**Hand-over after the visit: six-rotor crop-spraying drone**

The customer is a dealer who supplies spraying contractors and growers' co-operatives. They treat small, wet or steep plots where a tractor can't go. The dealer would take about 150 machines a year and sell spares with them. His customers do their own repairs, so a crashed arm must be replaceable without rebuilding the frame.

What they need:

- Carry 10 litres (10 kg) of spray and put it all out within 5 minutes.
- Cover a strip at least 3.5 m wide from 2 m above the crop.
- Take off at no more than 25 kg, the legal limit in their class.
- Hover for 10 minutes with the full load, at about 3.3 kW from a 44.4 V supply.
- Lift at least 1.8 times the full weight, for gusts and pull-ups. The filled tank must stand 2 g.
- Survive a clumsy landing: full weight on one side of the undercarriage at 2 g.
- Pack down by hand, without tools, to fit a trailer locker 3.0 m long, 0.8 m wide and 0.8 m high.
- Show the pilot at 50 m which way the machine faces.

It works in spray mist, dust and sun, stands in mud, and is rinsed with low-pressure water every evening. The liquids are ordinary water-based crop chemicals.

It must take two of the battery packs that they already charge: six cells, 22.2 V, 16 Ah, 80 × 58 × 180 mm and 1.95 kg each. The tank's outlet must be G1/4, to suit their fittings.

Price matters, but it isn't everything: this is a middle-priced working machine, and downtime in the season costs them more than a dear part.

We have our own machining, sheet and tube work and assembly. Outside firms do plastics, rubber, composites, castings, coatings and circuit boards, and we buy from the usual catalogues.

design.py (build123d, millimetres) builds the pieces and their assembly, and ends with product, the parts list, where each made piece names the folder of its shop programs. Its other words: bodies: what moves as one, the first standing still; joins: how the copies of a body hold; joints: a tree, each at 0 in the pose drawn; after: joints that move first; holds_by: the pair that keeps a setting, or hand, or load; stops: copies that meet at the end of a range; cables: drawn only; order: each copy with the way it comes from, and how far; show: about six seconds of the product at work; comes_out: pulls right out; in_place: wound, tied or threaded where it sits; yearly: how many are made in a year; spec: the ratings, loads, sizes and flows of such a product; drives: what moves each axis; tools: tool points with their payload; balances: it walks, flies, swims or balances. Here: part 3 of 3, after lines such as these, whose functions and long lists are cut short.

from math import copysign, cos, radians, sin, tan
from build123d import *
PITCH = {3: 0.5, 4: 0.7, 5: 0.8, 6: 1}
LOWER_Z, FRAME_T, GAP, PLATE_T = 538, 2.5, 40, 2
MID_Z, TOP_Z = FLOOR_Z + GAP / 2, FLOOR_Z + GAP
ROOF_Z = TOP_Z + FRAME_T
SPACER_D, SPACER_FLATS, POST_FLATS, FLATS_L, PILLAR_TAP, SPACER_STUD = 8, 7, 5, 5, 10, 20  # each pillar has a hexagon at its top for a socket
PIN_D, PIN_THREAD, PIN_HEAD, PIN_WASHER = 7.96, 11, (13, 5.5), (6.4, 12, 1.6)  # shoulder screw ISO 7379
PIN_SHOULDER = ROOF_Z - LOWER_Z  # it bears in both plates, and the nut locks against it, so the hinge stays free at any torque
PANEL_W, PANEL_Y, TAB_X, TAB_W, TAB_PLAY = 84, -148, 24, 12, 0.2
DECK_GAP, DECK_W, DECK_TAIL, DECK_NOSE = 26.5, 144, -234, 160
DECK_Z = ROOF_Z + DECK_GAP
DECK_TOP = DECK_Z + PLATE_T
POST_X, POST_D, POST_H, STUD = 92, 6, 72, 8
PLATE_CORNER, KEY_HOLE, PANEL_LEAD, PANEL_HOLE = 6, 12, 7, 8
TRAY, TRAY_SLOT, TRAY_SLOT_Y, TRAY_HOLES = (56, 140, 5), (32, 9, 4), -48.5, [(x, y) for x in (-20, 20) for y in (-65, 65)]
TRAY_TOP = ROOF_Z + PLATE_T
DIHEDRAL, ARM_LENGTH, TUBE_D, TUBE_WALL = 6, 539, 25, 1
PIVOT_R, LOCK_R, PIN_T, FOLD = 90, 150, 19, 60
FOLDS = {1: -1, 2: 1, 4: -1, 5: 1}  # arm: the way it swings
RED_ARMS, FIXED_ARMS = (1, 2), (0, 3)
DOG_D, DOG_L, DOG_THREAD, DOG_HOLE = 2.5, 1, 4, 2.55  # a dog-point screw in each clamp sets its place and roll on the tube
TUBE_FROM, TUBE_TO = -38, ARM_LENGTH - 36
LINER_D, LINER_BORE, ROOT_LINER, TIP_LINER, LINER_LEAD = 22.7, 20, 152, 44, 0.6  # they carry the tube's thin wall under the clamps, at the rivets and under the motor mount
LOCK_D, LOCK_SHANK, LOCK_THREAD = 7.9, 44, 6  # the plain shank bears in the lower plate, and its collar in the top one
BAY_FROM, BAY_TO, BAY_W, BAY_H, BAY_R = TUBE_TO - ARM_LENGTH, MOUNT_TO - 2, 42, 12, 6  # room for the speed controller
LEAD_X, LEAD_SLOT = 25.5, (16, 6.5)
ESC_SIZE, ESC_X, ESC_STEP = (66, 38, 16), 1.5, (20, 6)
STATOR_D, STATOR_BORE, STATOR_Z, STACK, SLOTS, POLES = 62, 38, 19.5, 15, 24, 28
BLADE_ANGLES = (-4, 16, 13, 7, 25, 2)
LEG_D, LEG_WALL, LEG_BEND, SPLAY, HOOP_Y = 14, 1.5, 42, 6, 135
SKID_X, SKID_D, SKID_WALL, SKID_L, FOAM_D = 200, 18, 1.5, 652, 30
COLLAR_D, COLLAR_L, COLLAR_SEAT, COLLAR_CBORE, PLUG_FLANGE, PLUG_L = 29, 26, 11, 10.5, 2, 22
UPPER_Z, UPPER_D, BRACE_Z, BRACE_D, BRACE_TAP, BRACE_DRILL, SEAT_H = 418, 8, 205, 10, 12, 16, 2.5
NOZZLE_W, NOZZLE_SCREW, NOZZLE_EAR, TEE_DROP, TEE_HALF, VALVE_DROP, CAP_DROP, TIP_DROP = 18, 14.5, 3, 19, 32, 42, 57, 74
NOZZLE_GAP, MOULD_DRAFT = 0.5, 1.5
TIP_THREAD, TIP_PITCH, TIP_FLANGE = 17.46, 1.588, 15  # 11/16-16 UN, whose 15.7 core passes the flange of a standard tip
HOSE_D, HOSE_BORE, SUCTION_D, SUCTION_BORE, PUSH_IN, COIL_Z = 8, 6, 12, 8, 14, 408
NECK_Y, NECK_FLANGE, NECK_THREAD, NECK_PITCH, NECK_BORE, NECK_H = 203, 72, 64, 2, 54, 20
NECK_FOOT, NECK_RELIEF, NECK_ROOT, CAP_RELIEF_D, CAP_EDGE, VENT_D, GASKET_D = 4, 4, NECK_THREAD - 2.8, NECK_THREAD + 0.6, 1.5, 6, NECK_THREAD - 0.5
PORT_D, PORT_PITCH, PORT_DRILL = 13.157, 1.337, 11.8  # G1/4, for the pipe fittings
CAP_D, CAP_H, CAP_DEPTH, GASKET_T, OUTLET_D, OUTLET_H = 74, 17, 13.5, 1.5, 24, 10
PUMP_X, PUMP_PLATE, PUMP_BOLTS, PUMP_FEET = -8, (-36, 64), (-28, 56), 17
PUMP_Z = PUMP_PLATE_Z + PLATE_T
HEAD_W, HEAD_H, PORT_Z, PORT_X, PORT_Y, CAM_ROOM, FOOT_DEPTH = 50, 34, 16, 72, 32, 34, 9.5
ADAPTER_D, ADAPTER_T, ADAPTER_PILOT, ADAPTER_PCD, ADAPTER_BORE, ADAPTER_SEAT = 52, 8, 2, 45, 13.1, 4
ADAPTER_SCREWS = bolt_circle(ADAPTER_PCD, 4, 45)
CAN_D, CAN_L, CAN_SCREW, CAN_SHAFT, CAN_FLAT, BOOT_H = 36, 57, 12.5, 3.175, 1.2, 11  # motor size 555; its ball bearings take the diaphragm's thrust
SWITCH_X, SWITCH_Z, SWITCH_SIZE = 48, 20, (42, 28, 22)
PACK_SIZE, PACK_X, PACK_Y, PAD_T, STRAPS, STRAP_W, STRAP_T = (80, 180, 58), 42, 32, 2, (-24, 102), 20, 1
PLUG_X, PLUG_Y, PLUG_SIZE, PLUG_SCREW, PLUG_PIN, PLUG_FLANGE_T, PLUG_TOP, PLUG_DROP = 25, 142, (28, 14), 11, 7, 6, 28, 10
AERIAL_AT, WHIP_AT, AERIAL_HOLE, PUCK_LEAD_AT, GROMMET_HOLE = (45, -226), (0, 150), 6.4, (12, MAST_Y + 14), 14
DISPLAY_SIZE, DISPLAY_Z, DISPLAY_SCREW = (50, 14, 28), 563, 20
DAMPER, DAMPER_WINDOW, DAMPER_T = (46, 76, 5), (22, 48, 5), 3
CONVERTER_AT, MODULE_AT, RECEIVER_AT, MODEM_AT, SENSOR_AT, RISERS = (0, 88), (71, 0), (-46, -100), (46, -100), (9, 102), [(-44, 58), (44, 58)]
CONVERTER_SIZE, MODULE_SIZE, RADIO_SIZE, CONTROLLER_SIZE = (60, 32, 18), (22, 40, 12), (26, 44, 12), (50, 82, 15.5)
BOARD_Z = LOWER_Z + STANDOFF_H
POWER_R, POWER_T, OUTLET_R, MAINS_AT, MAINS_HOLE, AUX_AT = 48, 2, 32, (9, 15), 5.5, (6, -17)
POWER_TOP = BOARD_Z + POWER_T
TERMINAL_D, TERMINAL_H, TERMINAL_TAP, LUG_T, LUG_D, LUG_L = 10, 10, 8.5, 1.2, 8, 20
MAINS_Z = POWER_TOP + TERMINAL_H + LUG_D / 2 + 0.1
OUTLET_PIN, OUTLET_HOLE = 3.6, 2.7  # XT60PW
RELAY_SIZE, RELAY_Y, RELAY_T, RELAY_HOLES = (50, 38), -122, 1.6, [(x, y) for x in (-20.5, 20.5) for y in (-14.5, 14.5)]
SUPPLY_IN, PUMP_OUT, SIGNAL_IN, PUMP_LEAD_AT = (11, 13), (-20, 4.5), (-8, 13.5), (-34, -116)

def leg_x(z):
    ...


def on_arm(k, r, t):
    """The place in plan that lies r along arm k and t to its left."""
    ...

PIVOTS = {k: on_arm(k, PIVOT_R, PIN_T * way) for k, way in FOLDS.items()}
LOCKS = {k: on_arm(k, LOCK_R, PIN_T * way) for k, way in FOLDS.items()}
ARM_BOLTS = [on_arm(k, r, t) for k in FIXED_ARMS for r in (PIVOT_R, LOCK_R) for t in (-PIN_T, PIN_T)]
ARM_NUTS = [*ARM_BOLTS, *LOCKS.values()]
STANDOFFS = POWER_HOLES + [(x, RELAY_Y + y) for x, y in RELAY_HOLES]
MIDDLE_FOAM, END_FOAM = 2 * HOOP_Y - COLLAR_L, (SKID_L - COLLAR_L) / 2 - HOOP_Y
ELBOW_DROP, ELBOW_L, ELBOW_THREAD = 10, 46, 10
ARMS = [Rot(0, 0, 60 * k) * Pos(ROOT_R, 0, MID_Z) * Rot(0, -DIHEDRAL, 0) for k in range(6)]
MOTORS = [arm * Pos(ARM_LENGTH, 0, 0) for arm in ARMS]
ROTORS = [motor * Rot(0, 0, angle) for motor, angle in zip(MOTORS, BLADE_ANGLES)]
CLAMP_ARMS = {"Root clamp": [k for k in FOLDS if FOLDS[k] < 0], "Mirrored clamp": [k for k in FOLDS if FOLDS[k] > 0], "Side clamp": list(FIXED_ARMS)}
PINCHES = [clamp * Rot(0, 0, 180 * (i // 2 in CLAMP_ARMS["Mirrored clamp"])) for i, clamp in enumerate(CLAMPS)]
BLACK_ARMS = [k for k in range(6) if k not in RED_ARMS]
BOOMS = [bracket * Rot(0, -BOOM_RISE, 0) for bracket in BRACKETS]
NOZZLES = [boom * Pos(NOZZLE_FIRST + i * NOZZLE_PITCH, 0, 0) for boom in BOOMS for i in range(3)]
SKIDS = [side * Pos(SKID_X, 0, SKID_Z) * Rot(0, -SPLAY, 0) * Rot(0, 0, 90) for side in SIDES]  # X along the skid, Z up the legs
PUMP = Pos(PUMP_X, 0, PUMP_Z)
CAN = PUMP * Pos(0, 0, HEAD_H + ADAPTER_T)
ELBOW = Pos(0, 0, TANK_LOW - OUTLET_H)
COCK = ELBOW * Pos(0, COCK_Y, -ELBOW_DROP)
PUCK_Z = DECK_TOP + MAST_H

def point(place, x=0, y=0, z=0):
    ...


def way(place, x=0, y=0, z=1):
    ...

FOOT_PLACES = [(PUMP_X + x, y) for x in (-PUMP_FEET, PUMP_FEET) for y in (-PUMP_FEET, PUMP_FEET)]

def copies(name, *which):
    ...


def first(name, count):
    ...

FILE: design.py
def of(name, k, count=1):
    """The copies of a piece that belong to arm, side or nozzle k, which has count of them."""
    return copies(name, *range(k * count + 1, (k + 1) * count + 1))


def one(name, k):
    if name in ("Mount top", "Mount bottom"):
        return f"Red m{name[1:]}-{RED_ARMS.index(k) + 1}" if k in RED_ARMS else f"{name}-{BLACK_ARMS.index(k) + 1}"
    if name == "Propeller":
        return f"Propeller {'CCW' if k % 2 else 'CW'}-{k // 2 + 1}"
    if name == "Nozzle":
        return f"Nozzle elbow-{k // 3 + 1}" if k % 3 == 2 else f"Nozzle tee-{k - k // 3 + 1}"
    return f"{name}-{k + 1}"


def clamps_of(k):
    return next(of(name, arms.index(k), 2) for name, arms in CLAMP_ARMS.items() if k in arms)


def arm_copies(k):
    return ([one(name, k) for name in ("Arm tube", "Root liner", "Tip liner", "Tube bush", "Mount top", "Mount bottom", "Mount pin", "Speed controller", "Lead bush", "Motor base", "Stator core", "Stator winding")] + clamps_of(k)
            + [c for name in ("Pinch screw", "Dog screw", "Liner rivet", "Rivet washer", "Bearing outer ring") for c in of(name, k, 2)] + of("Mount screw", k, 4) + of("Motor screw", k, 4))


def rotor_copies(k):
    return [one(name, k) for name in ("Motor shaft", "Bearing spacer", "Shaft shim", "Circlip", "Bell", "Bell set screw", "Rotor ring", "Magnet ring", "Propeller", "Propeller washer")] + of("Bearing inner ring", k, 2) + of("Propeller screw", k, 2)


def arm_body(k):
    return f"arm {k + 1}" if k in FOLDS else "frame"

def arm_joins(k):
    pipe, base, shaft, bell, ring = (one(name, k) for name in ("Arm tube", "Motor base", "Motor shaft", "Bell", "Rotor ring"))
    return [*([c, pipe, "clamp"] for c in clamps_of(k) + [one("Mount top", k), one("Mount bottom", k)]), *([one(name, k), pipe, "glue"] for name in ("Root liner", "Tip liner")), [one("Tube bush", k), one("Root liner", k), "press"],
            *([c, one(name, k), "press"] for c, name in zip(of("Liner rivet", k, 2), ("Root liner", "Tip liner"))), [one("Mount pin", k), one("Mount top", k), "press"],
            *([c, base, "press"] for c in of("Bearing outer ring", k, 2)), *([c, shaft, "press"] for c in of("Bearing inner ring", k, 2)),
            [one("Speed controller", k), one("Mount bottom", k), "glue"], [one("Lead bush", k), one("Mount top", k), "press"], [one("Stator core", k), base, "glue"], [shaft, bell, "press"], [ring, bell, "glue"], [one("Magnet ring", k), ring, "glue"], [one("Circlip", k), shaft, "snap"]]


def put(names, source=None, travel=40):
    step = {"put": [names] if isinstance(names, str) else list(names)}
    return step | {"from": list(source), "travel": travel} if source else step


def group(name, *steps):
    return {"group": name, "steps": list(steps)}


ABOVE, BELOW, AHEAD, BEHIND = (0, 0, 1), (0, 0, -1), (0, 1, 0), (0, -1, 0)


def arm_steps(k):
    """Each rotor is balanced with epoxy putty before it goes into its motor. The controller's plugs are drawn through the tube as the pod comes up."""
    up, down, out, back = way(ARMS[k]), way(ARMS[k], z=-1), way(ARMS[k], 1, 0, 0), way(ARMS[k], -1, 0, 0)
    outer, inner, dogs = (of(name, k, 2) for name in ("Bearing outer ring", "Bearing inner ring", "Dog screw"))
    clamps = clamps_of(k)
    bell = group(f"bell {k + 1}", put(one("Rotor ring", k)), put(one("Magnet ring", k), up), put(one("Bell", k), up), put(one("Motor shaft", k), up, 50), put(one("Bell set screw", k), way(ROTORS[k], 0, 1, 0), 20))
    # The shaft is pressed in against a hollow anvil under the lower inner ring; the spacer backs the upper one, so no force passes through the balls
    motor = group(f"motor {k + 1}", put(one("Motor base", k)), put([outer[0], inner[0]], down), put(one("Bearing spacer", k), up), put([outer[1], inner[1]], up), put([one("Stator core", k), one("Stator winding", k)], up),
                  bell, put(f"@bell {k + 1}", up), put(one("Shaft shim", k), down), put(one("Circlip", k), down), put(one("Mount top", k), down), put(of("Motor screw", k, 4) + [one("Lead bush", k)], down), put(one("Mount pin", k), up))
    return [group(f"whole arm {k + 1}", put(one("Arm tube", k)), put(one("Root liner", k), back, ROOT_LINER + 10), put(one("Tip liner", k), out, TIP_LINER + 10), put(of("Rivet washer", k, 2), down), put(of("Liner rivet", k, 2), down),
                  put(clamps[1], back, 100), put(clamps[0], back), put(dogs[0], down), put(dogs[1], up), put(one("Tube bush", k), back), put(of("Pinch screw", k, 2), way(PINCHES[2 * k], 0, 1, 0)), motor, put(f"@motor {k + 1}", up),
                  group(f"pod {k + 1}", put(one("Mount bottom", k)), put(one("Speed controller", k), up)), put(f"@pod {k + 1}", down), put(of("Mount screw", k, 4), down)),
            put(f"@whole arm {k + 1}", way(Rot(0, 0, 60 * k), 1, 0, 0), 100)]


def skid_steps(i):
    skid, collars, ends, plugs = SKIDS[i], of("Skid collar", i, 2), of("End sleeve", i, 2), of("Skid plug", i, 2)
    on = [way(skid, -1, 0, 0), way(skid, 1, 0, 0)]
    slide = [put(piece[j], on[j], END_FOAM + COLLAR_L + 10) for piece in (collars, ends, plugs) for j in (0, 1)]
    return [put(of("Leg plug", i, 2), way(skid, z=-1)), group(f"skid {i + 1}", put(one("Skid", i)), put(one("Middle sleeve", i), on[0], SKID_L), *slide),
            put(f"@skid {i + 1}", way(skid, z=-1)), put(of("Skid screw", i, 2), way(skid, z=-1), 50)]


def boom_steps(i):
    up, down = way(BOOMS[i]), way(BOOMS[i], z=-1)
    nozzles = range(3 * i, 3 * i + 3)
    return [put(one("Boom half", i), way(BOOMS[i], 1, 0, 0)), put(one("Boom bolt", i), way(BOOMS[i], 0, 1, 0)), put(one("Boom nut", i), way(BOOMS[i], 0, -1, 0), 15), put(one("Boom plug", i), way(BOOMS[i], 1, 0, 0)),
            put([one("Nozzle", n) for n in nozzles], down), put(of("Nozzle clamp", i, 3), up), put(of("Nozzle screw", i, 6), up), put(of("Nozzle tip", i, 3), down), put(of("Nozzle cap", i, 3), down)]


CABLE_BEND = 3.2  # radius of a bend, in diameters
LOW_LANE, HIGH_LANE, TUBE_LANE, WAVE = 570, 574.5, -2.5, 8  # heights of the leads between the plates, and in an arm
HEADER_Y, HEADER_Z = CONTROLLER_SIZE[1] / 2 - 4, TRAY_TOP + DAMPER_T + 7
CAN_TOP = PUMP_Z + HEAD_H + ADAPTER_T + CAN_L


def legs_of(corners):
    return [(b - a).normalized() for a, b in zip(corners, corners[1:])]


def drawn(d, colour, through):
    return {"d": d, "finish": f"{colour} rubber", "through": [[body, [round(v, 2) for v in p], [round(v, 3) for v in heading]] for body, p, heading in through]}


def cable(d, colour, corners, body="frame", beyond=()):
    """Straight runs between rounded corners, which lie on the frame and beyond it on body."""
    bodies, corners = ["frame"] * len(corners) + [body] * len(beyond), [Vector(p) for p in (*corners, *beyond)]
    legs, radius = legs_of(corners), CABLE_BEND * d
    through = [(bodies[0], corners[0], legs[0])]
    for on, p, into, out in zip(bodies[1:], corners[1:], legs, legs[1:]):
        half = radians(into.get_angle(out) / 2)
        back, middle = radius * tan(half), (on, p + (out - into) * radius * tan(half / 2) / 2 / cos(half), (into + out).normalized())
        through += [(on, p - into * back, into), middle, (on, p + out * back, out)] if back > 0.5 else [middle]
    return drawn(d, colour, through + [(bodies[-1], corners[-1], legs[-1])])


def ribbon(d, across, corners, colours=("red", "black")):
    """Leads side by side; across: the way from the last to the first, at the start."""
    corners = [Vector(p) for p in corners]
    legs, side = legs_of(corners), Vector(across) * (d + 0.2) / 2
    offsets = [side]
    for into, out in zip(legs, legs[1:]):
        mitre = (into + out).normalized()
        offsets.append(side - into * side.dot(mitre) / into.dot(mitre))
        side = side - mitre * 2 * side.dot(mitre)
    return [cable(d, colour, [p + offset * (len(colours) - 1 - 2 * i) for p, offset in zip(corners, offsets + [side])]) for i, colour in enumerate(colours)]


def servo_lead(corners):
    return ribbon(1.2, (1, 0, 0), corners, ("white", "red", "black"))


def tie(centre, a, b):
    """A cable tie: a loop with the half axes a and b."""
    a, b = Vector(a), Vector(b)
    return drawn(1.2, "white", [("frame", Vector(centre) + a * cos(t) + b * sin(t), (b * cos(t) - a * sin(t)).normalized()) for t in map(radians, range(0, 361, 45))])


def from_header(x, lane):
    return [(x, -HEADER_Y, HEADER_Z), (x, TRAY_SLOT_Y, HEADER_Z), (x, TRAY_SLOT_Y, lane)]


def arm_cables(k):
    def along_tube(y):
        """In a folding arm the leads lie in waves, which give the 35 mm that the fold draws out."""
        waves = [(x, WAVE * (-1) ** i) for i, x in enumerate(range(124, 440, 28)) if k in FOLDS]
        run = [(TUBE_FROM - 4, TUBE_LANE), (TUBE_FROM + ROOT_LINER + 2, TUBE_LANE), *waves, (TUBE_TO - TIP_LINER - 2, TUBE_LANE), (ARM_LENGTH + ESC_X - ESC_SIZE[0] / 2, TUBE_LANE)]
        return arm_body(k), [point(ARMS[k], x, y, z) for x, z in run]
    plug_z, pin, beside, phase_z = POWER_TOP + 4, {4: -8.5, 3: -6, 2: -3.5, 1: 3.5, 0: 6, 5: 8.5}[k], OUTLET_PIN + 2.8, ESC_SIZE[2] - BAY_H - ESC_STEP[1] / 2
    return [*(cable(3.4, colour, [(*on_arm(k, OUTLET_R + r, t), plug_z) for r in (23, 30)], *along_tube(t)) for colour, t in (("red", OUTLET_PIN), ("black", -OUTLET_PIN))),
            cable(1.6, "white", [*from_header(pin, LOW_LANE), (*on_arm(k, 60, beside), LOW_LANE), (*on_arm(k, 70, beside), plug_z)], *along_tube(beside)),
            *(cable(2.6, "black", [], arm_body(k), [point(MOTORS[k], x, y, z) for x, z in ((ESC_X + ESC_SIZE[0] / 2 - ESC_STEP[0], phase_z), (LEAD_X, phase_z), (LEAD_X, STATOR_Z - 2))]) for y in (-3.5, 0, 3.5))]


def into_pump_board(plug):
    return [(plug[0], RELAY_Y + plug[1], z) for z in (HIGH_LANE, BOARD_Z + RELAY_T)]


def to_converter(side):
    x, y = RISERS[side > 0][0] - 2.2 * side, RISERS[side > 0][1]
    z = ROOF_Z + CONVERTER_SIZE[2] / 2 + 1
    return [(x, y, HIGH_LANE), (x, y, z), (x, CONVERTER_AT[1], z), (side * CONVERTER_SIZE[0] / 2, CONVERTER_AT[1], z)]


def to_module():
    x, y, z = RISERS[1][0] + 2.2, RISERS[1][1], ROOF_Z + MODULE_SIZE[2] / 2 + 2
    return [(x, 20, HIGH_LANE), (x, y, HIGH_LANE), (x, y, z), (MODULE_AT[0] + 3, 38, z), (MODULE_AT[0] + 3, MODULE_AT[1] + MODULE_SIZE[1] / 2, z)]


def mains(side, colour, other):
    """One pack's leads; its outer pole goes on to a lug on the power board."""
    outer, inner = side * (PLUG_X + PLUG_PIN), side * (PLUG_X - PLUG_PIN)
    corner, pack_end, lug = side * (PACK_X + 30), PACK_Y + PACK_SIZE[1] / 2, (side * MAINS_AT[0], MAINS_AT[1] + LUG_L, MAINS_Z)
    return [*(cable(6, shade, [(corner, pack_end, z), (corner, PLUG_Y, z), (x, PLUG_Y, z), (x, PLUG_Y, DECK_Z + PLUG_TOP)]) for shade, x, z in ((colour, outer, 657.5), (other, inner, 665))),
            cable(6, colour, [(outer, PLUG_Y, DECK_Z - PLUG_DROP), (outer, PLUG_Y, MAINS_Z), (side * SENSOR_AT[0], SENSOR_AT[1] + 14, MAINS_Z), lug])]


def series_link():
    """Joins the inner poles of the two sockets."""
    r, foot = PLUG_X - PLUG_PIN, DECK_Z - PLUG_DROP
    return drawn(6, "black", [("frame", (r * cos(a), PLUG_Y, foot - r * sin(a)), (-sin(a), 0, -cos(a))) for a in map(radians, range(0, 181, 45))])


def pump_leads():
    """Down the near left leg and along its brace to the spade terminals in the boot; there the red lead loops through the pressure switch."""
    under, leg, brace, switch = LOWER_Z - 5.6, -leg_x(485), -leg_x(UPPER_Z), PUMP_X + SWITCH_X - 13
    return [*ribbon(1.8, (0, -1, 0), [*into_pump_board(PUMP_OUT)[::-1], (*PUMP_LEAD_AT, HIGH_LANE), (*PUMP_LEAD_AT, under), (-52, -100, under), (-112, -100, under), (leg, 9 - HOOP_Y, 485), (brace, 9 - HOOP_Y, UPPER_Z + 7),
                                    (brace, HOOP_Y - 20, UPPER_Z + 7), (PUMP_X - 1.2, 0, CAN_TOP + 17), (PUMP_X - 1.2, 0, CAN_TOP)]),
            *ribbon(1.8, (0, 1, 0), [(PUMP_X + 1.7, 0, CAN_TOP), (PUMP_X + 1.7, 0, CAN_TOP + 18), (PUMP_X + 20, 0, CAN_TOP + 14), (switch, 0, CAN_TOP - 40), (switch, 0, PUMP_Z + SWITCH_Z + SWITCH_SIZE[2])]),
            tie((-leg_x(465), 2 - HOOP_Y, 465), (8.2, 0, 0), (0, 9.8, 0)), *(tie((brace, y, UPPER_Z + 2.5), (5.4, 0, 0), (0, 0, 7.3)) for y in (-100, 100))]


def made(folder, material, finish, **more):
    return {"folder": folder, "material": material, "finish": finish, **more}


def bought(name, finish, grams, material="plastic", **more):
    return {"bought": name, "finish": finish, "material": material, "grams": grams, **more}


def thread(male, d, start, end, pitch=None):
    return {"male": male, "d": d, "pitch": pitch or PITCH[d], "from": list(start), "to": list(end)}


ALU, HARD_ALU, POM = "aluminium 6061-T6", "aluminium 7075-T6", "acetal (POM)"
CARBON = ("carbon laminate", "#24272e plastic")  # material and finish; aluminium that touches it is anodised
BLACK, RED, BRIGHT = "#17181b anodised aluminium", "#b3261e anodised aluminium", "aluminium"
STATOR, PUMP_HEAD, PUMP_MOTOR = "wound stator 6215, 24 slots, 150 rpm/V, 48 V 45 A", "diaphragm pump head 3 L/min at 2 bar, with check valves and a 4 bar pressure switch", "DC motor 555, 12 V 40 W, with ball bearings"
COCK_NAME, PROPELLER = "elbow shut-off cock G1/4 to 12 mm push-in, with seals", "carbon-fibre propeller 24 x 8 inch, {}, balanced, 10 mm bore and two M3 holes 20 apart"
SCREEN, NOZZLE_BODY = "voltage display 8 to 60 V", "spray nozzle {} with anti-drip valve, 8 mm push-in"
PILLAR_THREADS, SPACER_THREADS = ([thread(False, 4, (0, 0, 0), (0, 0, PILLAR_TAP)), thread(False, 4, (0, 0, top), (0, 0, top - PILLAR_TAP))] for top in (GAP, DECK_GAP))
NOZZLE_THREADS = [*(thread(False, 3, (0, y, -NOZZLE_GAP), (0, y, -10)) for y in (-NOZZLE_SCREW, NOZZLE_SCREW)), thread(True, TIP_THREAD, (0, 0, -CAP_DROP), (0, 0, -CAP_DROP - 10), TIP_PITCH)]
AERIAL_THREAD = [thread(True, 6, (0, 0, 0), (0, 0, -8), 0.75)]
HOSES = {"Boom hose": 11, "Right hose": 10, "Left hose": 10, "Delivery hose": 25}  # grams
LOCK_TURNS, THRUST = 50 * 360, 84
SIDE_ARM = {1: 0, 2: 3, 4: 3, 5: 0}  # the fixed arm that each folds toward
SPIN = {f"rotor {k + 1}": 1 if k % 2 else -1 for k in range(6)}
SIX = range(6)

product = {
    "name": "Six-rotor crop sprayer",
    "yearly": 150,
    "pieces": {
        "Lower plate": made("lower_plate", ALU, BLACK), "Top plate": made("top_plate", ALU, BLACK), "Tail panel": made("tail_panel", ALU, BLACK),
        "Deck": made("deck", *CARBON),
        "Controller tray": made("controller_tray", ALU, BLACK), "Frame spacer": made("frame_spacer", HARD_ALU, BLACK, threads=PILLAR_THREADS),
        "Deck spacer": made("deck_spacer", HARD_ALU, BLACK, threads=SPACER_THREADS), "Red spacer": made("deck_spacer", HARD_ALU, RED, threads=SPACER_THREADS),
        "Post": made("post", HARD_ALU, RED, threads=[thread(True, 4, (0, 0, -1.5), (0, 0, -STUD))]),
        "Lock pin": made("lock_pin", "stainless steel 303", "stainless steel", threads=[thread(True, 6, (0, 0, -LOCK_SHANK - 1.5), (0, 0, -LOCK_SHANK - LOCK_THREAD))]),
        "Root clamp": made("root_clamp", ALU, BLACK), "Mirrored clamp": made("mirrored_clamp", ALU, BLACK), "Side clamp": made("side_clamp", ALU, BLACK),
        "Arm tube": made("arm_tube", *CARBON), "Root liner": made("root_liner", ALU, BLACK), "Tip liner": made("tip_liner", ALU, BLACK),
        "Mount top": made("mount_top", ALU, BLACK), "Red mount top": made("mount_top", ALU, RED),
        "Mount bottom": made("mount_bottom", ALU, BLACK), "Red mount bottom": made("mount_bottom", ALU, RED),
        "Motor base": made("motor_base", ALU, BLACK), "Bell": made("bell", HARD_ALU, BLACK), "Rotor ring": made("rotor_ring", "mild steel S235", "black paint"),
        "Motor shaft": made("motor_shaft", "stainless steel 420", "stainless steel"), "Bearing spacer": made("bearing_spacer", ALU, BRIGHT),
        "Propeller washer": made("propeller_washer", ALU, BLACK),
        "Leg hoop": made("leg_hoop", ALU, BRIGHT), "Leg saddle": made("leg_saddle", ALU, BLACK), "Leg seat": made("leg_seat", ALU, BLACK),
        "Upper brace": made("upper_brace", ALU, BLACK), "Lower brace": made("lower_brace", ALU, BRIGHT),
        "Skid": made("skid", *CARBON), "Middle sleeve": made("middle_sleeve", "foam", "#2b2e36 foam"), "End sleeve": made("end_sleeve", "foam", "#2b2e36 foam"),
        "Skid collar": made("skid_collar", ALU, BLACK), "Leg plug": made("leg_plug", ALU, BRIGHT),
        "Boom bracket": made("boom_bracket", "PA6", "white plastic"), "Rail": made("rail", *CARBON), "Boom half": made("boom_half", *CARBON),
        "Nozzle clamp": made("nozzle_clamp", "PA6-GF30", "black plastic"),
        "Tank": made("tank", "HDPE", "#e2e2da plastic"), "Tank boss": made("tank_boss", "HDPE", "#e2e2da plastic"),
        "Filler neck": made("filler_neck", "HDPE", "#e2e2da plastic", threads=[thread(True, NECK_THREAD, (0, 0, NECK_FOOT + NECK_RELIEF), (0, 0, NECK_H), NECK_PITCH)]),
        "Filler cap": made("filler_cap", "HDPE", "black plastic", threads=[thread(False, NECK_THREAD, (0, 0, 0), (0, 0, CAP_DEPTH - NECK_RELIEF), NECK_PITCH)]),
        "Cap gasket": made("cap_gasket", "rubber EPDM", "black rubber"), "Tank outlet": made("tank_outlet", "HDPE", "#e2e2da plastic"),
        "Pump plate": made("pump_plate", ALU, BLACK), "Pump adapter": made("pump_adapter", "PA6", "white plastic"),
        "Power board": made("power_board", "FR4", "#1d4fa0 plastic"), "Pump board": made("pump_board", "FR4", "green plastic"),
        "Mast": made("mast", HARD_ALU, BLACK), "Puck seat": made("puck_seat", ALU, BLACK),
        "Battery pad": made("battery_pad", "rubber EPDM", "black rubber"), "Damping pad": made("damping_pad", "foam", "grey foam"),
        **{name: {"bought": size} for size, names in {
            "ISO7380 M3x6": ["Tray screw"], "ISO7380 M3x8": ["Plug screw", "Power board screw", "Pump board screw", "Display screw", "Mast screw"], "ISO7380 M3x20": ["Pump plate bolt"], "ISO7380 M3x30": ["Bracket bolt"],
            "ISO7380 M4x10": ["Lower plate screw", "Deck screw", "Motor screw", "Pump screw"], "ISO7380 M4x30": ["Boom bolt"], "ISO7380 M5x8": ["Tank screw", "Lug screw"], "ISO7380 M5x35": ["Skid screw"],
            "ISO4762 M3x8": ["Pump motor screw"], "ISO4762 M3x12": ["Propeller screw", "Nozzle screw", "Mount screw"], "ISO4762 M3x16": ["Adapter screw"], "ISO4762 M4x16": ["Pinch screw"], "ISO4762 M4x25": ["Brace screw"],
            "ISO10642 M3x8": ["Puck screw"], "ISO10642 M3x10": ["Seat screw"], "ISO7380 M3x12": ["Saddle screw"], "ISO4026 M3x8": ["Bell set screw"], "ISO10511 M3": ["Bracket nut", "Pump plate nut"], "ISO10511 M4": ["Boom nut"],
            "ISO4762 M6x50": ["Arm bolt"], "ISO7089 M6": ["Pivot washer"], "ISO7040 M6": ["Pivot nut"],
            "ISO4035 M6x0.75": ["Aerial nut"], "ISO4026 M4x20": ["Spacer stud"], "CLINCH M3": ["Tray nut"], "CLINCH M6": ["Arm nut"], "ORING 6x1": ["Lock O-ring"], "STANDOFF M3x10": ["Board standoff"], "INSERT M5x7": ["Tank insert"], "BEARING 688": ["Bearing outer ring", "Bearing inner ring"]}.items() for name in names},  # the bearings are ordered as 688-2Z MC5
        "Arm pin": bought("shoulder screw ISO 7379 8 x 45, M6, class 12.9, zinc flake", "zinc steel", 24, "steel", threads=[thread(True, 6, (0, 0, -PIN_SHOULDER), (0, 0, -PIN_SHOULDER - PIN_THREAD))]),
        "Dog screw": bought("set screw ISO 4028 M4 x 5, short dog point, stainless", "stainless steel", 0.4, "stainless steel 304", threads=[thread(True, 4, (0, 0, 0), (0, 0, -DOG_THREAD))]),
        **{name: bought("round-head grooved pin ISO 8746 3 x 4, stainless", "blackened steel", 0.5, "stainless steel 304") for name in ("Liner rivet", "Mount pin")},
        "Rivet washer": bought("saddle washer M3 for 25 mm tube", "black plastic", 0.1, "PA6"),
        **{f"Propeller {hand}": bought(PROPELLER.format(hand), "#b9c4d2 plastic", 68, "carbon laminate") for hand in ("CW", "CCW")},
        "Shaft shim": bought("bearing shim 8 x 10 x 0.5, stainless", "stainless steel", 0.1, "stainless steel 304"),
        "Stator core": bought(STATOR, "steel", 125, "steel"), "Stator winding": bought(STATOR, "copper", 70, "copper"),
        "Magnet ring": bought("rotor magnet set for a 6215 stator, 28 poles, N45SH, in its spacing cage", "nickel", 40, "neodymium"),
        "Circlip": bought("circlip DIN 471 8 x 0.8, stainless", "stainless steel", 0.2, "stainless spring steel", flexible=True),
        "Speed controller": bought("brushless speed controller 12S 60 A, potted, with finned heat sink", "black plastic", 73),
        "Saddle washer": bought("saddle washer M4 for 14 mm tube", "black plastic", 0.4, "PA6"),
        "Plate grommet": bought("grommet 12 x 14 x 2.5", "black rubber", 0.4, "rubber EPDM"), "Deck grommet": bought("grommet 12 x 14 x 2", "black rubber", 0.4, "rubber EPDM"),
        "Breather valve": bought("duckbill-umbrella vacuum and pressure relief valve 20 mbar, for a 6 mm hole", "black rubber", 0.3, "rubber FKM"),
        "Window strip": bought("rubber edge strip for 2.5 mm sheet", "black rubber", 2, "rubber EPDM"), "Tray strip": bought("rubber edge strip for 2 mm sheet", "black rubber", 0.7, "rubber EPDM"),
        "Tube bush": bought("open cable bush for a 20 mm bore", "black rubber", 1.3, "rubber EPDM"),
        "Lead bush": bought("oval cable bush 16 x 6.5", "black rubber", 0.3, "rubber EPDM"),
        "Skid plug": bought("tube end plug 18 mm", "black rubber", 3, "rubber EPDM"), "Boom plug": bought("tube end plug 16 mm", "black rubber", 2, "rubber EPDM"),
        "Nozzle tee": bought(NOZZLE_BODY.format("tee"), "black plastic", 34, "PP", threads=NOZZLE_THREADS), "Nozzle elbow": bought(NOZZLE_BODY.format("elbow"), "black plastic", 32, "PP", threads=NOZZLE_THREADS),
        "Nozzle cap": bought("spray nozzle cap 11/16-16", "#0f6b3c plastic", 5, POM, threads=[thread(False, TIP_THREAD, (0, 0, -CAP_DROP - 1), (0, 0, -CAP_DROP - 11), TIP_PITCH)]),
        "Nozzle tip": bought("flat-fan spray tip 110-015, 0.48 L/min at 2 bar, with screen and gasket", "#0f6b3c plastic", 2, POM),
        **{name: bought("polyurethane hose 8 x 6", "#dfe2e8 plastic", grams, "TPU", flexible=True, tube=HOSE_D) for name, grams in HOSES.items()},
        "Suction hose": bought("polyurethane hose 12 x 8", "#dfe2e8 plastic", 17, "TPU", flexible=True, tube=SUCTION_D),
        "Feed tee": bought("push-in tee 8 mm", "white plastic", 8, POM),
        "Outlet elbow": bought(COCK_NAME, "black plastic", 15, POM, threads=[thread(True, PORT_D, (0, 0, 0), (0, 0, ELBOW_THREAD), PORT_PITCH)]),
        "Cock plug": bought(COCK_NAME, "black plastic", 4, POM), "Filler sieve": bought("filler basket sieve 54 mm, 30 mesh", "black plastic", 8, "PP"),
        "Strainer": bought("inlet strainer 50 mesh, G1/4 to 12 mm push-in, with seal", "grey plastic", 18, "PP", threads=[thread(True, PORT_D, (0, 0, 0), (0, 0, -10), PORT_PITCH)]),
        "Pump head": bought(PUMP_HEAD, "black plastic", 120, "PA6-GF30", threads=[*(thread(False, 4, (x - PUMP_X, y, 0), (x - PUMP_X, y, FOOT_DEPTH)) for x, y in FOOT_PLACES), *(thread(False, 3, (x, y, HEAD_H), (x, y, HEAD_H - 10)) for x, y in ADAPTER_SCREWS),
                                                                                thread(False, PORT_D, (0, PORT_Y, PORT_Z), (0, PORT_Y - 11, PORT_Z), PORT_PITCH)]),
        "Wobble cam": bought("eccentric wobble cam with ball bearing, for a 3.175 mm D-shaft", "stainless steel", 14, "stainless steel 420"),
        "Pump motor": bought(PUMP_MOTOR, "#d8473a paint", 130, "steel", threads=[thread(False, 3, (x, 0, 0), (x, 0, 6)) for x in (-CAN_SCREW, CAN_SCREW)]), "Pump armature": bought(PUMP_MOTOR, "copper", 85, "steel"),
        "Terminal boot": bought("motor terminal boot", "white plastic", 3, "silicone"),
        # each socket and the plug on its lead are two parts, drawn mated as one
        "Outlet plug": bought("XT60PW socket with its plug, 30 A, 60 A peak", "#e8b915 plastic", 9),
        "Arm fuse": bought("surface-mount fuse 50 A, 75 V DC", "white plastic", 0.7),
        "Battery plug": bought("QS8 anti-spark panel socket with its plug, 110 A, 300 A peak", "black plastic", 40, threads=[thread(False, 3, (0, y, 0), (0, y, -PLUG_FLANGE_T)) for y in (-PLUG_SCREW, PLUG_SCREW)]),
        "Mains terminal": bought("solder-in power terminal M5, tinned brass, 250 A", "tin", 6, "brass", threads=[thread(False, 5, (0, 0, TERMINAL_H), (0, 0, TERMINAL_H - TERMINAL_TAP))]),
        "Mains lug": bought("crimp ring lug 10 mm2 M5, tinned copper", "tin", 4, "copper"),
        "Current sensor": bought("Hall current sensor 250 A, 5 V", "black plastic", 18),
        "Flight controller": bought("flight controller 5 V with gyroscopes, accelerometers, barometer and 14 outputs", "#26282b plastic", 38),
        "Converter": bought("DC converter 60 V to 12 V 10 A, 15 A peak, current-limited, potted", "dark grey paint", 75, "aluminium"),
        "Power module": bought("power module 60 V to 5 V 3 A, with voltage sense, potted", "black plastic", 20),
        "Receiver": bought("radio receiver 2.4 GHz, 5 V", "black plastic", 15), "Telemetry radio": bought("telemetry radio 433 MHz, 5 V", "black plastic", 18),
        "Display": bought(SCREEN, "#2a6cc0 plastic", 18, threads=[thread(False, 3, (x, 0, 0), (x, 0, 8)) for x in (-DISPLAY_SCREW, DISPLAY_SCREW)]), "Display window": bought(SCREEN, "#0c2140 plastic", 1),
        "Satellite receiver": bought("satellite receiver with compass, 5 V", "white plastic", 28),
        "Telemetry aerial": bought("whip aerial 433 MHz, bulkhead", "black plastic", 12, threads=AERIAL_THREAD), "Receiver aerial": bought("stub aerial 2.4 GHz, bulkhead", "black plastic", 7, threads=AERIAL_THREAD),
        "Battery": bought("lithium-polymer battery pack 6S 22.2 V 16 Ah 15C, with protection board and thermistor", "#173f9c plastic", 1950),
        "Battery strap": bought("hook-and-loop strap 20 x 600", "#9aa3b0 fabric", 8, "fabric", flexible=True),
    },
    "bodies": {
        "frame": ["Lower plate-1"],
        **{arm_body(k): arm_copies(k) for k in FOLDS},
        **{f"lock {k + 1}": [one("Lock pin", i), one("Lock O-ring", i)] for i, k in enumerate(FOLDS)},
        **{f"rotor {k + 1}": rotor_copies(k) for k in SIX},
        "pump shaft": ["Pump armature-1", "Wobble cam-1"], "cock plug": ["Cock plug-1"],
    },
    # every metal thread that has no nylon nut takes threadlocker, except the lock pins'
    "joins": [
        *(join for k in SIX for join in arm_joins(k)),
        *([c, "Lower plate-1", "press"] for c in first("Arm nut", len(ARM_NUTS)) + first("Board standoff", len(STANDOFFS))), *([c, "Top plate-1", "press"] for c in first("Tray nut", 4)),  # clinched: the sheet flows into a groove
        *([c, one("Leg hoop", i), "clamp"] for i in (0, 1) for c in of("Leg saddle", i, 4) + of("Leg seat", i, 4)),
        *([f"Leg plug-{n}", f"Leg hoop-{hoop}", "glue"] for n, hoop in ((1, 1), (2, 2), (3, 2), (4, 1))),
        *([c, one("Skid", i), "glue"] for i in (0, 1) for c in of("End sleeve", i, 2) + of("Middle sleeve", i)),
        *([c, one("Skid", i), "press"] for i in (0, 1) for c in of("Skid plug", i, 2)), *([one("Boom plug", i), one("Boom half", i), "press"] for i in (0, 1)),
        *([c, one("Boom half", n // 3), "clamp"] for n in SIX for c in (one("Nozzle clamp", n), one("Nozzle", n))),
        *([f"Boom hose-{h}", one("Nozzle", n + end), "press"] for h, n in enumerate((0, 1, 3, 4), 1) for end in (0, 1)),
        *([f"{hose_name}-1", port, "press"] for hose_name, ports in {"Right hose": ("Feed tee-1", "Nozzle tee-1"), "Left hose": ("Feed tee-1", "Nozzle tee-3"), "Delivery hose": ("Feed tee-1", "Pump head-1"), "Suction hose": ("Outlet elbow-1", "Strainer-1")}.items() for port in ports),
        *([c, "Tank-1", "weld"] for c in first("Tank boss", 4) + ["Filler neck-1", "Tank outlet-1"]),  # spin-welded
        *([one("Tank insert", i), one("Tank boss", i), "press"] for i in range(4)),  # knurled and melted in
        ["Filler sieve-1", "Filler neck-1", "rests"], ["Terminal boot-1", "Pump motor-1", "press"],
        ["Wobble cam-1", "Pump armature-1", "glue"],  # pushed on by hand with retaining compound, which cures before the drive goes on the head
        *([c, panel, "snap"] for c, panel in (("Plate grommet-1", "Lower plate-1"), ("Plate grommet-2", "Top plate-1"), ("Plate grommet-3", "Top plate-1"), ("Window strip-1", "Top plate-1"), ("Tray strip-1", "Controller tray-1"),
                                             ("Deck grommet-1", "Deck-1"), ("Breather valve-1", "Filler cap-1"))),
        *([c, "Power board-1", "solder"] for c in first("Outlet plug", 6) + first("Arm fuse", 6) + first("Mains terminal", 2)),
        # on adhesive tape
        *([f"{name}-1", f"{seat}-1", "glue"] for name, seat in (("Current sensor", "Lower plate"), ("Damping pad", "Controller tray"), ("Flight controller", "Damping pad"), ("Converter", "Top plate"), ("Power module", "Top plate"), ("Receiver", "Top plate"),
                                                                 ("Telemetry radio", "Top plate"), ("Satellite receiver", "Puck seat"), ("Battery pad", "Deck"))),
        *([strap, c, "tie"] for strap in first("Battery strap", 2) for c in first("Battery", 2) + ["Deck-1"]),
    ],
    "joints": [
        *({"name": f"lock {k + 1}", "type": "screw", "on": "frame", "moves": f"lock {k + 1}", "at": [*LOCKS[k], ROOF_Z], "axis": [0, 0, 1], "pitch": PITCH[6], "range": [0, LOCK_TURNS], "comes_out": True} for k in FOLDS),
        # on a folded arm the pin drops into a second pair of holes and keeps it folded; that setting has no joint of its own
        *({"name": f"fold {k + 1}", "type": "hinge", "on": "frame", "moves": arm_body(k), "at": [*PIVOTS[k], MID_Z], "axis": [0, 0, FOLDS[k]], "range": [0, FOLD], "holds_by": [f"Lock pin-{i + 1}", clamps_of(k)[1]],
           "after": {f"lock {k + 1}": LOCK_TURNS, **{f"rotor {j + 1}": -BLADE_ANGLES[j] for j in (k, SIDE_ARM[k])}}} for i, k in enumerate(FOLDS)),
        *({"name": f"rotor {k + 1}", "type": "hinge", "on": arm_body(k), "moves": f"rotor {k + 1}", "at": point(MOTORS[k], z=STATOR_Z + STACK / 2), "axis": way(MOTORS[k])} for k in SIX),
        {"name": "pump", "type": "hinge", "on": "frame", "moves": "pump shaft", "at": point(CAN), "axis": [0, 0, 1]},
        {"name": "cock", "type": "hinge", "on": "frame", "moves": "cock plug", "at": point(COCK), "axis": [-1, 0, 0], "range": [0, 90], "holds_by": ["Cock plug-1", "Outlet elbow-1"]},
    ],
    "stops": [stop for i, k in enumerate(FOLDS) for stop in ({"joint": f"fold {k + 1}", "at": 0, "between": [clamps_of(k)[1], f"Frame spacer-{i + 1}"]},
                                                            {"joint": f"fold {k + 1}", "at": FOLD, "between": [one("Arm tube", k), f"Frame spacer-{i + 5}"]})],
    "drives": [
        *({"joint": f"rotor {k + 1}", "by": [one("Stator core", k), one("Magnet ring", k)], "rated": 1.3, "peak": 2.3, "speed": 33000, "brake": False} for k in SIX),  # 0.064 N m/A at 20 and 36 A
        {"joint": "pump", "by": ["Pump motor-1", "Pump armature-1"], "rated": 0.08, "peak": 0.2, "speed": 21000, "brake": False},
    ],
    "tools": [{"on": "Tank-1", "at": [0, 25, 465], "payload_kg": 10}],  # 10 litres
    "balances": True,
    # 44.4 V, 75 A in hover, 215 A for seconds: two 6S packs (240 A) > QS8 anti-spark plugs (the isolator; 110 A, 300 A peak), in series by a link > 8 AWG mains, plus through the current sensor > lugs on the power board
    #   No main fuse lies in the rotors' supply, where it would stop all six at once
    #   six 50 A fuses, one for each rotor > six XT60 outlets, 36 A peak each > 14 AWG pairs inside the tubes > speed controllers (60 A) > three 16 AWG phases > stators
    #   7 A fuse > XT30 outlet, 4.8 A at most > converter and voltage display
    #   2 A fuse > XT30 outlet, 0.4 A > power module
    # 12 V, 10 A and 15 A peak, for the pump alone: converter > pump board's 10 A slow fuse and relay > 0.75 mm2 pair > pressure switch > pump motor (3.3 A, 8.3 A at peak torque); the board makes its decoder's 5 V itself
    # 5 V, 3 A: power module > flight controller > receiver, telemetry radio, satellite receiver and current sensor
    # Signals: flight controller outputs 1 to 6 > speed controllers, output 7 > pump board. No brakes, encoders or stop button: disarming by radio stops the rotors
    # Each output lead is a twisted pair of signal and ground, drawn as one, and the data cores of a radio or the satellite receiver are drawn as one
    "cables": [
        *(c for k in SIX for c in arm_cables(k)), *mains(1, "red", "black"), *mains(-1, "black", "red"), series_link(), *pump_leads(),
        *ribbon(1.8, (1, 0, 0), [*((-AUX_AT[0], AUX_AT[1], z) for z in (POWER_TOP, HIGH_LANE)), (RISERS[0][0] + 2.2, 20, HIGH_LANE), *to_converter(-1)]),
        *ribbon(1.8, (1, 0, 0), [(*AUX_AT, POWER_TOP), (*AUX_AT, HIGH_LANE + 2.5), *to_module()]),
        *ribbon(1.8, (0, -1, 0), [*to_converter(1)[::-1], (RISERS[1][0] - 2.2, -20, HIGH_LANE), (13, -70, HIGH_LANE), *into_pump_board(SUPPLY_IN)]),  # 12 V
        *ribbon(1.2, (1, 0, 0), [*((-AUX_AT[0], AUX_AT[1] - 2.2, z) for z in (POWER_TOP, DISPLAY_Z + PANEL_LEAD)), (0, -40, DISPLAY_Z + PANEL_LEAD), (0, PANEL_Y + 4, DISPLAY_Z + PANEL_LEAD)]),  # display
        *servo_lead([(MODULE_AT[0] - 5, MODULE_AT[1] + MODULE_SIZE[1] / 2, 590), (MODULE_AT[0] - 5, 30, 590), (34, 50, HEADER_Z), (16, 50, HEADER_Z), (16, HEADER_Y, HEADER_Z)]),  # 5 V and voltage sense
        *servo_lead([(18, SENSOR_AT[1] + 6, MAINS_Z + 6), (18, 115, MAINS_Z + 6), (18, 115, 604), (18, 66, 604), (6, 52, HEADER_Z), (6, HEADER_Y, HEADER_Z)]),  # current sensor
        *(c for x, y in (RECEIVER_AT, MODEM_AT) for c in servo_lead([(x, y + RADIO_SIZE[1] / 2, 590), (x, -66, 591), (copysign(17, x), -54, HEADER_Z), (copysign(17, x), -HEADER_Y, HEADER_Z)])),
        cable(2, "white", [*from_header(-11.5, HIGH_LANE), *into_pump_board(SIGNAL_IN)]),  # pump signal
        *servo_lead([(*PUCK_LEAD_AT, PUCK_Z + FRAME_T), (*PUCK_LEAD_AT, HEADER_Z), (12.5, -60, HEADER_Z), (12.5, -HEADER_Y, HEADER_Z)]),  # satellite receiver
        cable(1.8, "black", [(39, MODEM_AT[1] - RADIO_SIZE[1] / 2, 590), (39, -160, 590), (AERIAL_AT[0], -200, 602), (AERIAL_AT[0], AERIAL_AT[1] + 5, 602)]),  # to the aerials
        cable(1.8, "black", [(RECEIVER_AT[0] - 7, RECEIVER_AT[1] + RADIO_SIZE[1] / 2, 592), (-53, -50, 597), (-53, 104, 597), (0, 120, 594), (*WHIP_AT, 594), (*WHIP_AT, DECK_TOP - 8)]),
        *(tie((leg_x(z), -HOOP_Y - out, z), (10, 0, 10), (0, 9.5 + out, 0)) for z, out in ((COIL_Z + 38, 9.5), (COIL_Z - 40, 8))),  # hold the hose's coil to the leg
    ],
    "order": [
        put("Lower plate-1"), put(first("Arm nut", len(ARM_NUTS)) + first("Board standoff", len(STANDOFFS)), BELOW), put(["Plate grommet-1", "Current sensor-1"] + first("Frame spacer", 8), ABOVE),
        put(first("Lower plate screw", 8), BELOW), put(first("Spacer stud", 8), ABOVE),
        group("carrier", put("Boom bracket-1"), put(first("Rail", 2), (-1, 0, 0)), put("Boom bracket-2", (-1, 0, 0)), put(first("Lower brace", 2), AHEAD, 200), put(first("Bracket bolt", 6), ABOVE), put(first("Bracket nut", 6), BELOW)),

        group("gear", put("Leg hoop-1"), put("@carrier", AHEAD), put(first("Upper brace", 2), AHEAD), put("Leg hoop-2", AHEAD),
              *(put(copies(name, *ends), side) for name in ("Saddle washer", "Brace screw") for ends, side in (((1, 4, 5, 8), AHEAD), ((2, 3, 6, 7), BEHIND))), *skid_steps(0), *skid_steps(1)),
        put(first("Leg seat", 8), BELOW), put(first("Seat screw", 16), ABOVE), put("@gear", BELOW), put(first("Leg saddle", 8), BELOW), put(first("Saddle screw", 16), BELOW),
        group("display", put("Tail panel-1"), put(["Display-1", "Display window-1"], BEHIND), put(first("Display screw", 2), AHEAD)), put("@display", ABOVE),
        group("top", put("Top plate-1"), put(first("Tray nut", 4), BELOW), put(copies("Plate grommet", 2, 3) + ["Window strip-1"], ABOVE)), put("@top", ABOVE),
        group("power", put("Power board-1"), put(first("Arm fuse", 6), BELOW), put(first("Outlet plug", 6) + first("Mains terminal", 2), ABOVE)), put(["@power"], ABOVE, 60), put("Pump board-1", ABOVE, 60), put(first("Power board screw", 6) + first("Pump board screw", 4), ABOVE, 60),
        *(step for k in SIX for step in arm_steps(k)), put(first("Arm pin", 4) + first("Arm bolt", len(ARM_BOLTS)), ABOVE, 60), put(first("Pivot washer", 4), BELOW), put(first("Pivot nut", 4), BELOW),
        put(first("Deck spacer", 4) + first("Red spacer", 4), ABOVE),
        *(step for i in range(4) for step in (group(f"lock pin {i + 1}", put(one("Lock pin", i)), put(one("Lock O-ring", i), BELOW)), put(f"@lock pin {i + 1}", ABOVE, 60))),
        # The mains are soldered to their sockets on the bench, and their lugs fed in by the nose window. The deck comes down over the sockets, and lifts off them again when the four plug screws are out
        put(first("Mains lug", 2), ABOVE, 60), put(first("Lug screw", 2), ABOVE, 60), put(first("Battery plug", 2), ABOVE),
        group("tray", put("Controller tray-1"), put(["Tray strip-1", "Damping pad-1"], ABOVE), put("Flight controller-1", ABOVE)), put("@tray", ABOVE), put(first("Tray screw", 4), ABOVE),
        put(["Converter-1", "Power module-1", "Receiver-1", "Telemetry radio-1"], ABOVE),
        group("deck", put("Deck-1"), put(["Battery pad-1", "Deck grommet-1", "Mast-1", "Receiver aerial-1"], ABOVE), put(["Mast screw-1", "Telemetry aerial-1", "Aerial nut-2"], BELOW),
              put(["Aerial nut-1", "Puck seat-1"], ABOVE), put("Puck screw-1", ABOVE), put("Satellite receiver-1", ABOVE)),
        put("@deck", ABOVE, 130), put(first("Deck screw", 4) + first("Post", 4) + first("Plug screw", 4), ABOVE),
        group("tank", put("Tank-1"), put(first("Tank boss", 4) + ["Filler neck-1"], ABOVE), put("Tank outlet-1", BELOW), put(first("Tank insert", 4), ABOVE), put(["Outlet elbow-1", "Cock plug-1"], BELOW), put("Filler sieve-1", ABOVE, 70),
              group("cap", put("Filler cap-1"), put("Cap gasket-1", BELOW), put("Breather valve-1", ABOVE)), put("@cap", ABOVE)),
        {"put": ["@tank"], "path": [[0, 0, -25], [0, 500, 0]]}, put(first("Tank screw", 4), ABOVE, 80),
        group("pump drive", put(["Pump motor-1", "Pump armature-1"]), put("Pump adapter-1", BELOW), put(first("Pump motor screw", 2), BELOW), put("Wobble cam-1", BELOW), put("Terminal boot-1", ABOVE)),
        group("pump", put("Pump plate-1"), put("Pump head-1", ABOVE), put(first("Pump screw", 4), BELOW), put("@pump drive", ABOVE), put(first("Adapter screw", 4), ABOVE), put("Strainer-1", AHEAD)),
        {"put": ["@pump"], "path": [[0, 0, 3], [0, -200, 0]]}, *({"put": copies("Pump plate bolt", *near), "path": [[0, 0, 25], [0, y, 0]]} for near, y in (((1, 3), -250), ((2, 4), 250))), put(first("Pump plate nut", 4), BELOW),
        *boom_steps(0), *boom_steps(1), put("Feed tee-1", BEHIND),
        *({"put": [c], "in_place": "threaded"} for c in first("Boom hose", 4) + ["Right hose-1", "Left hose-1", "Delivery hose-1", "Suction hose-1"]),  # each hose is bowed and pushed home at both ends
        *(put(names, way(MOTORS[k])) for k in SIX for names in (one("Propeller", k), one("Propeller washer", k), of("Propeller screw", k, 2))),
        put(first("Battery", 2), ABOVE, 90), *({"put": [c], "in_place": "wound"} for c in first("Battery strap", 2)),
    ],
    "show": [
        {"move": {name: 720 * hand for name, hand in SPIN.items()}, "seconds": 1},
        {"move": {**{name: 3600 * hand for name, hand in SPIN.items()}, "pump": 2880}, "seconds": 2.8, "steady": True},
        {"move": {name: 4320 * hand - angle for (name, hand), angle in zip(SPIN.items(), BLADE_ANGLES)}, "seconds": 1},
        {"move": {f"lock {k + 1}": LOCK_TURNS for k in FOLDS}, "seconds": 0.5},
        {"move": {f"fold {k + 1}": FOLD for k in FOLDS}, "seconds": 1.2},
    ],
    "spec": {
        "grams": 14700,  # 25 kg less 10 kg of spray and 0.3 kg of leads
        "size": [2690, None, 700], "volts": 44.4, "watts": 3300, "run_hours": 0.17, "mates": [["Tank outlet-1", "G1/4"]],
        "loads": [*({"on": one("Motor base", k), "newtons": THRUST, "way": way(MOTORS[k])} for k in (0, 1)),  # full thrust on a fixed and on a folding arm
                  {"on": "Tank-1", "newtons": 200, "way": [0, 0, -1]}, {"in": "Tank-1", "bar": 0.05}],  # full, at 2 g
        "flows": [{"of": "water", "bar": 0, "in": point(ELBOW, z=4), "out": point(PUMP, 0, PORT_Y / 2, PORT_Z), "open": {"cock": 0}, "shut": {"cock": 90}, "bore": 6},  # the tank breathes through its cap, and the pump sucks
                  *({"of": "water", "bar": 4, "in": point(PUMP, PORT_X / 2, 0, PORT_Z), "out": point(NOZZLES[n], z=-TIP_DROP + 2), "bore": 4} for n in (2, 5))],
    },
}
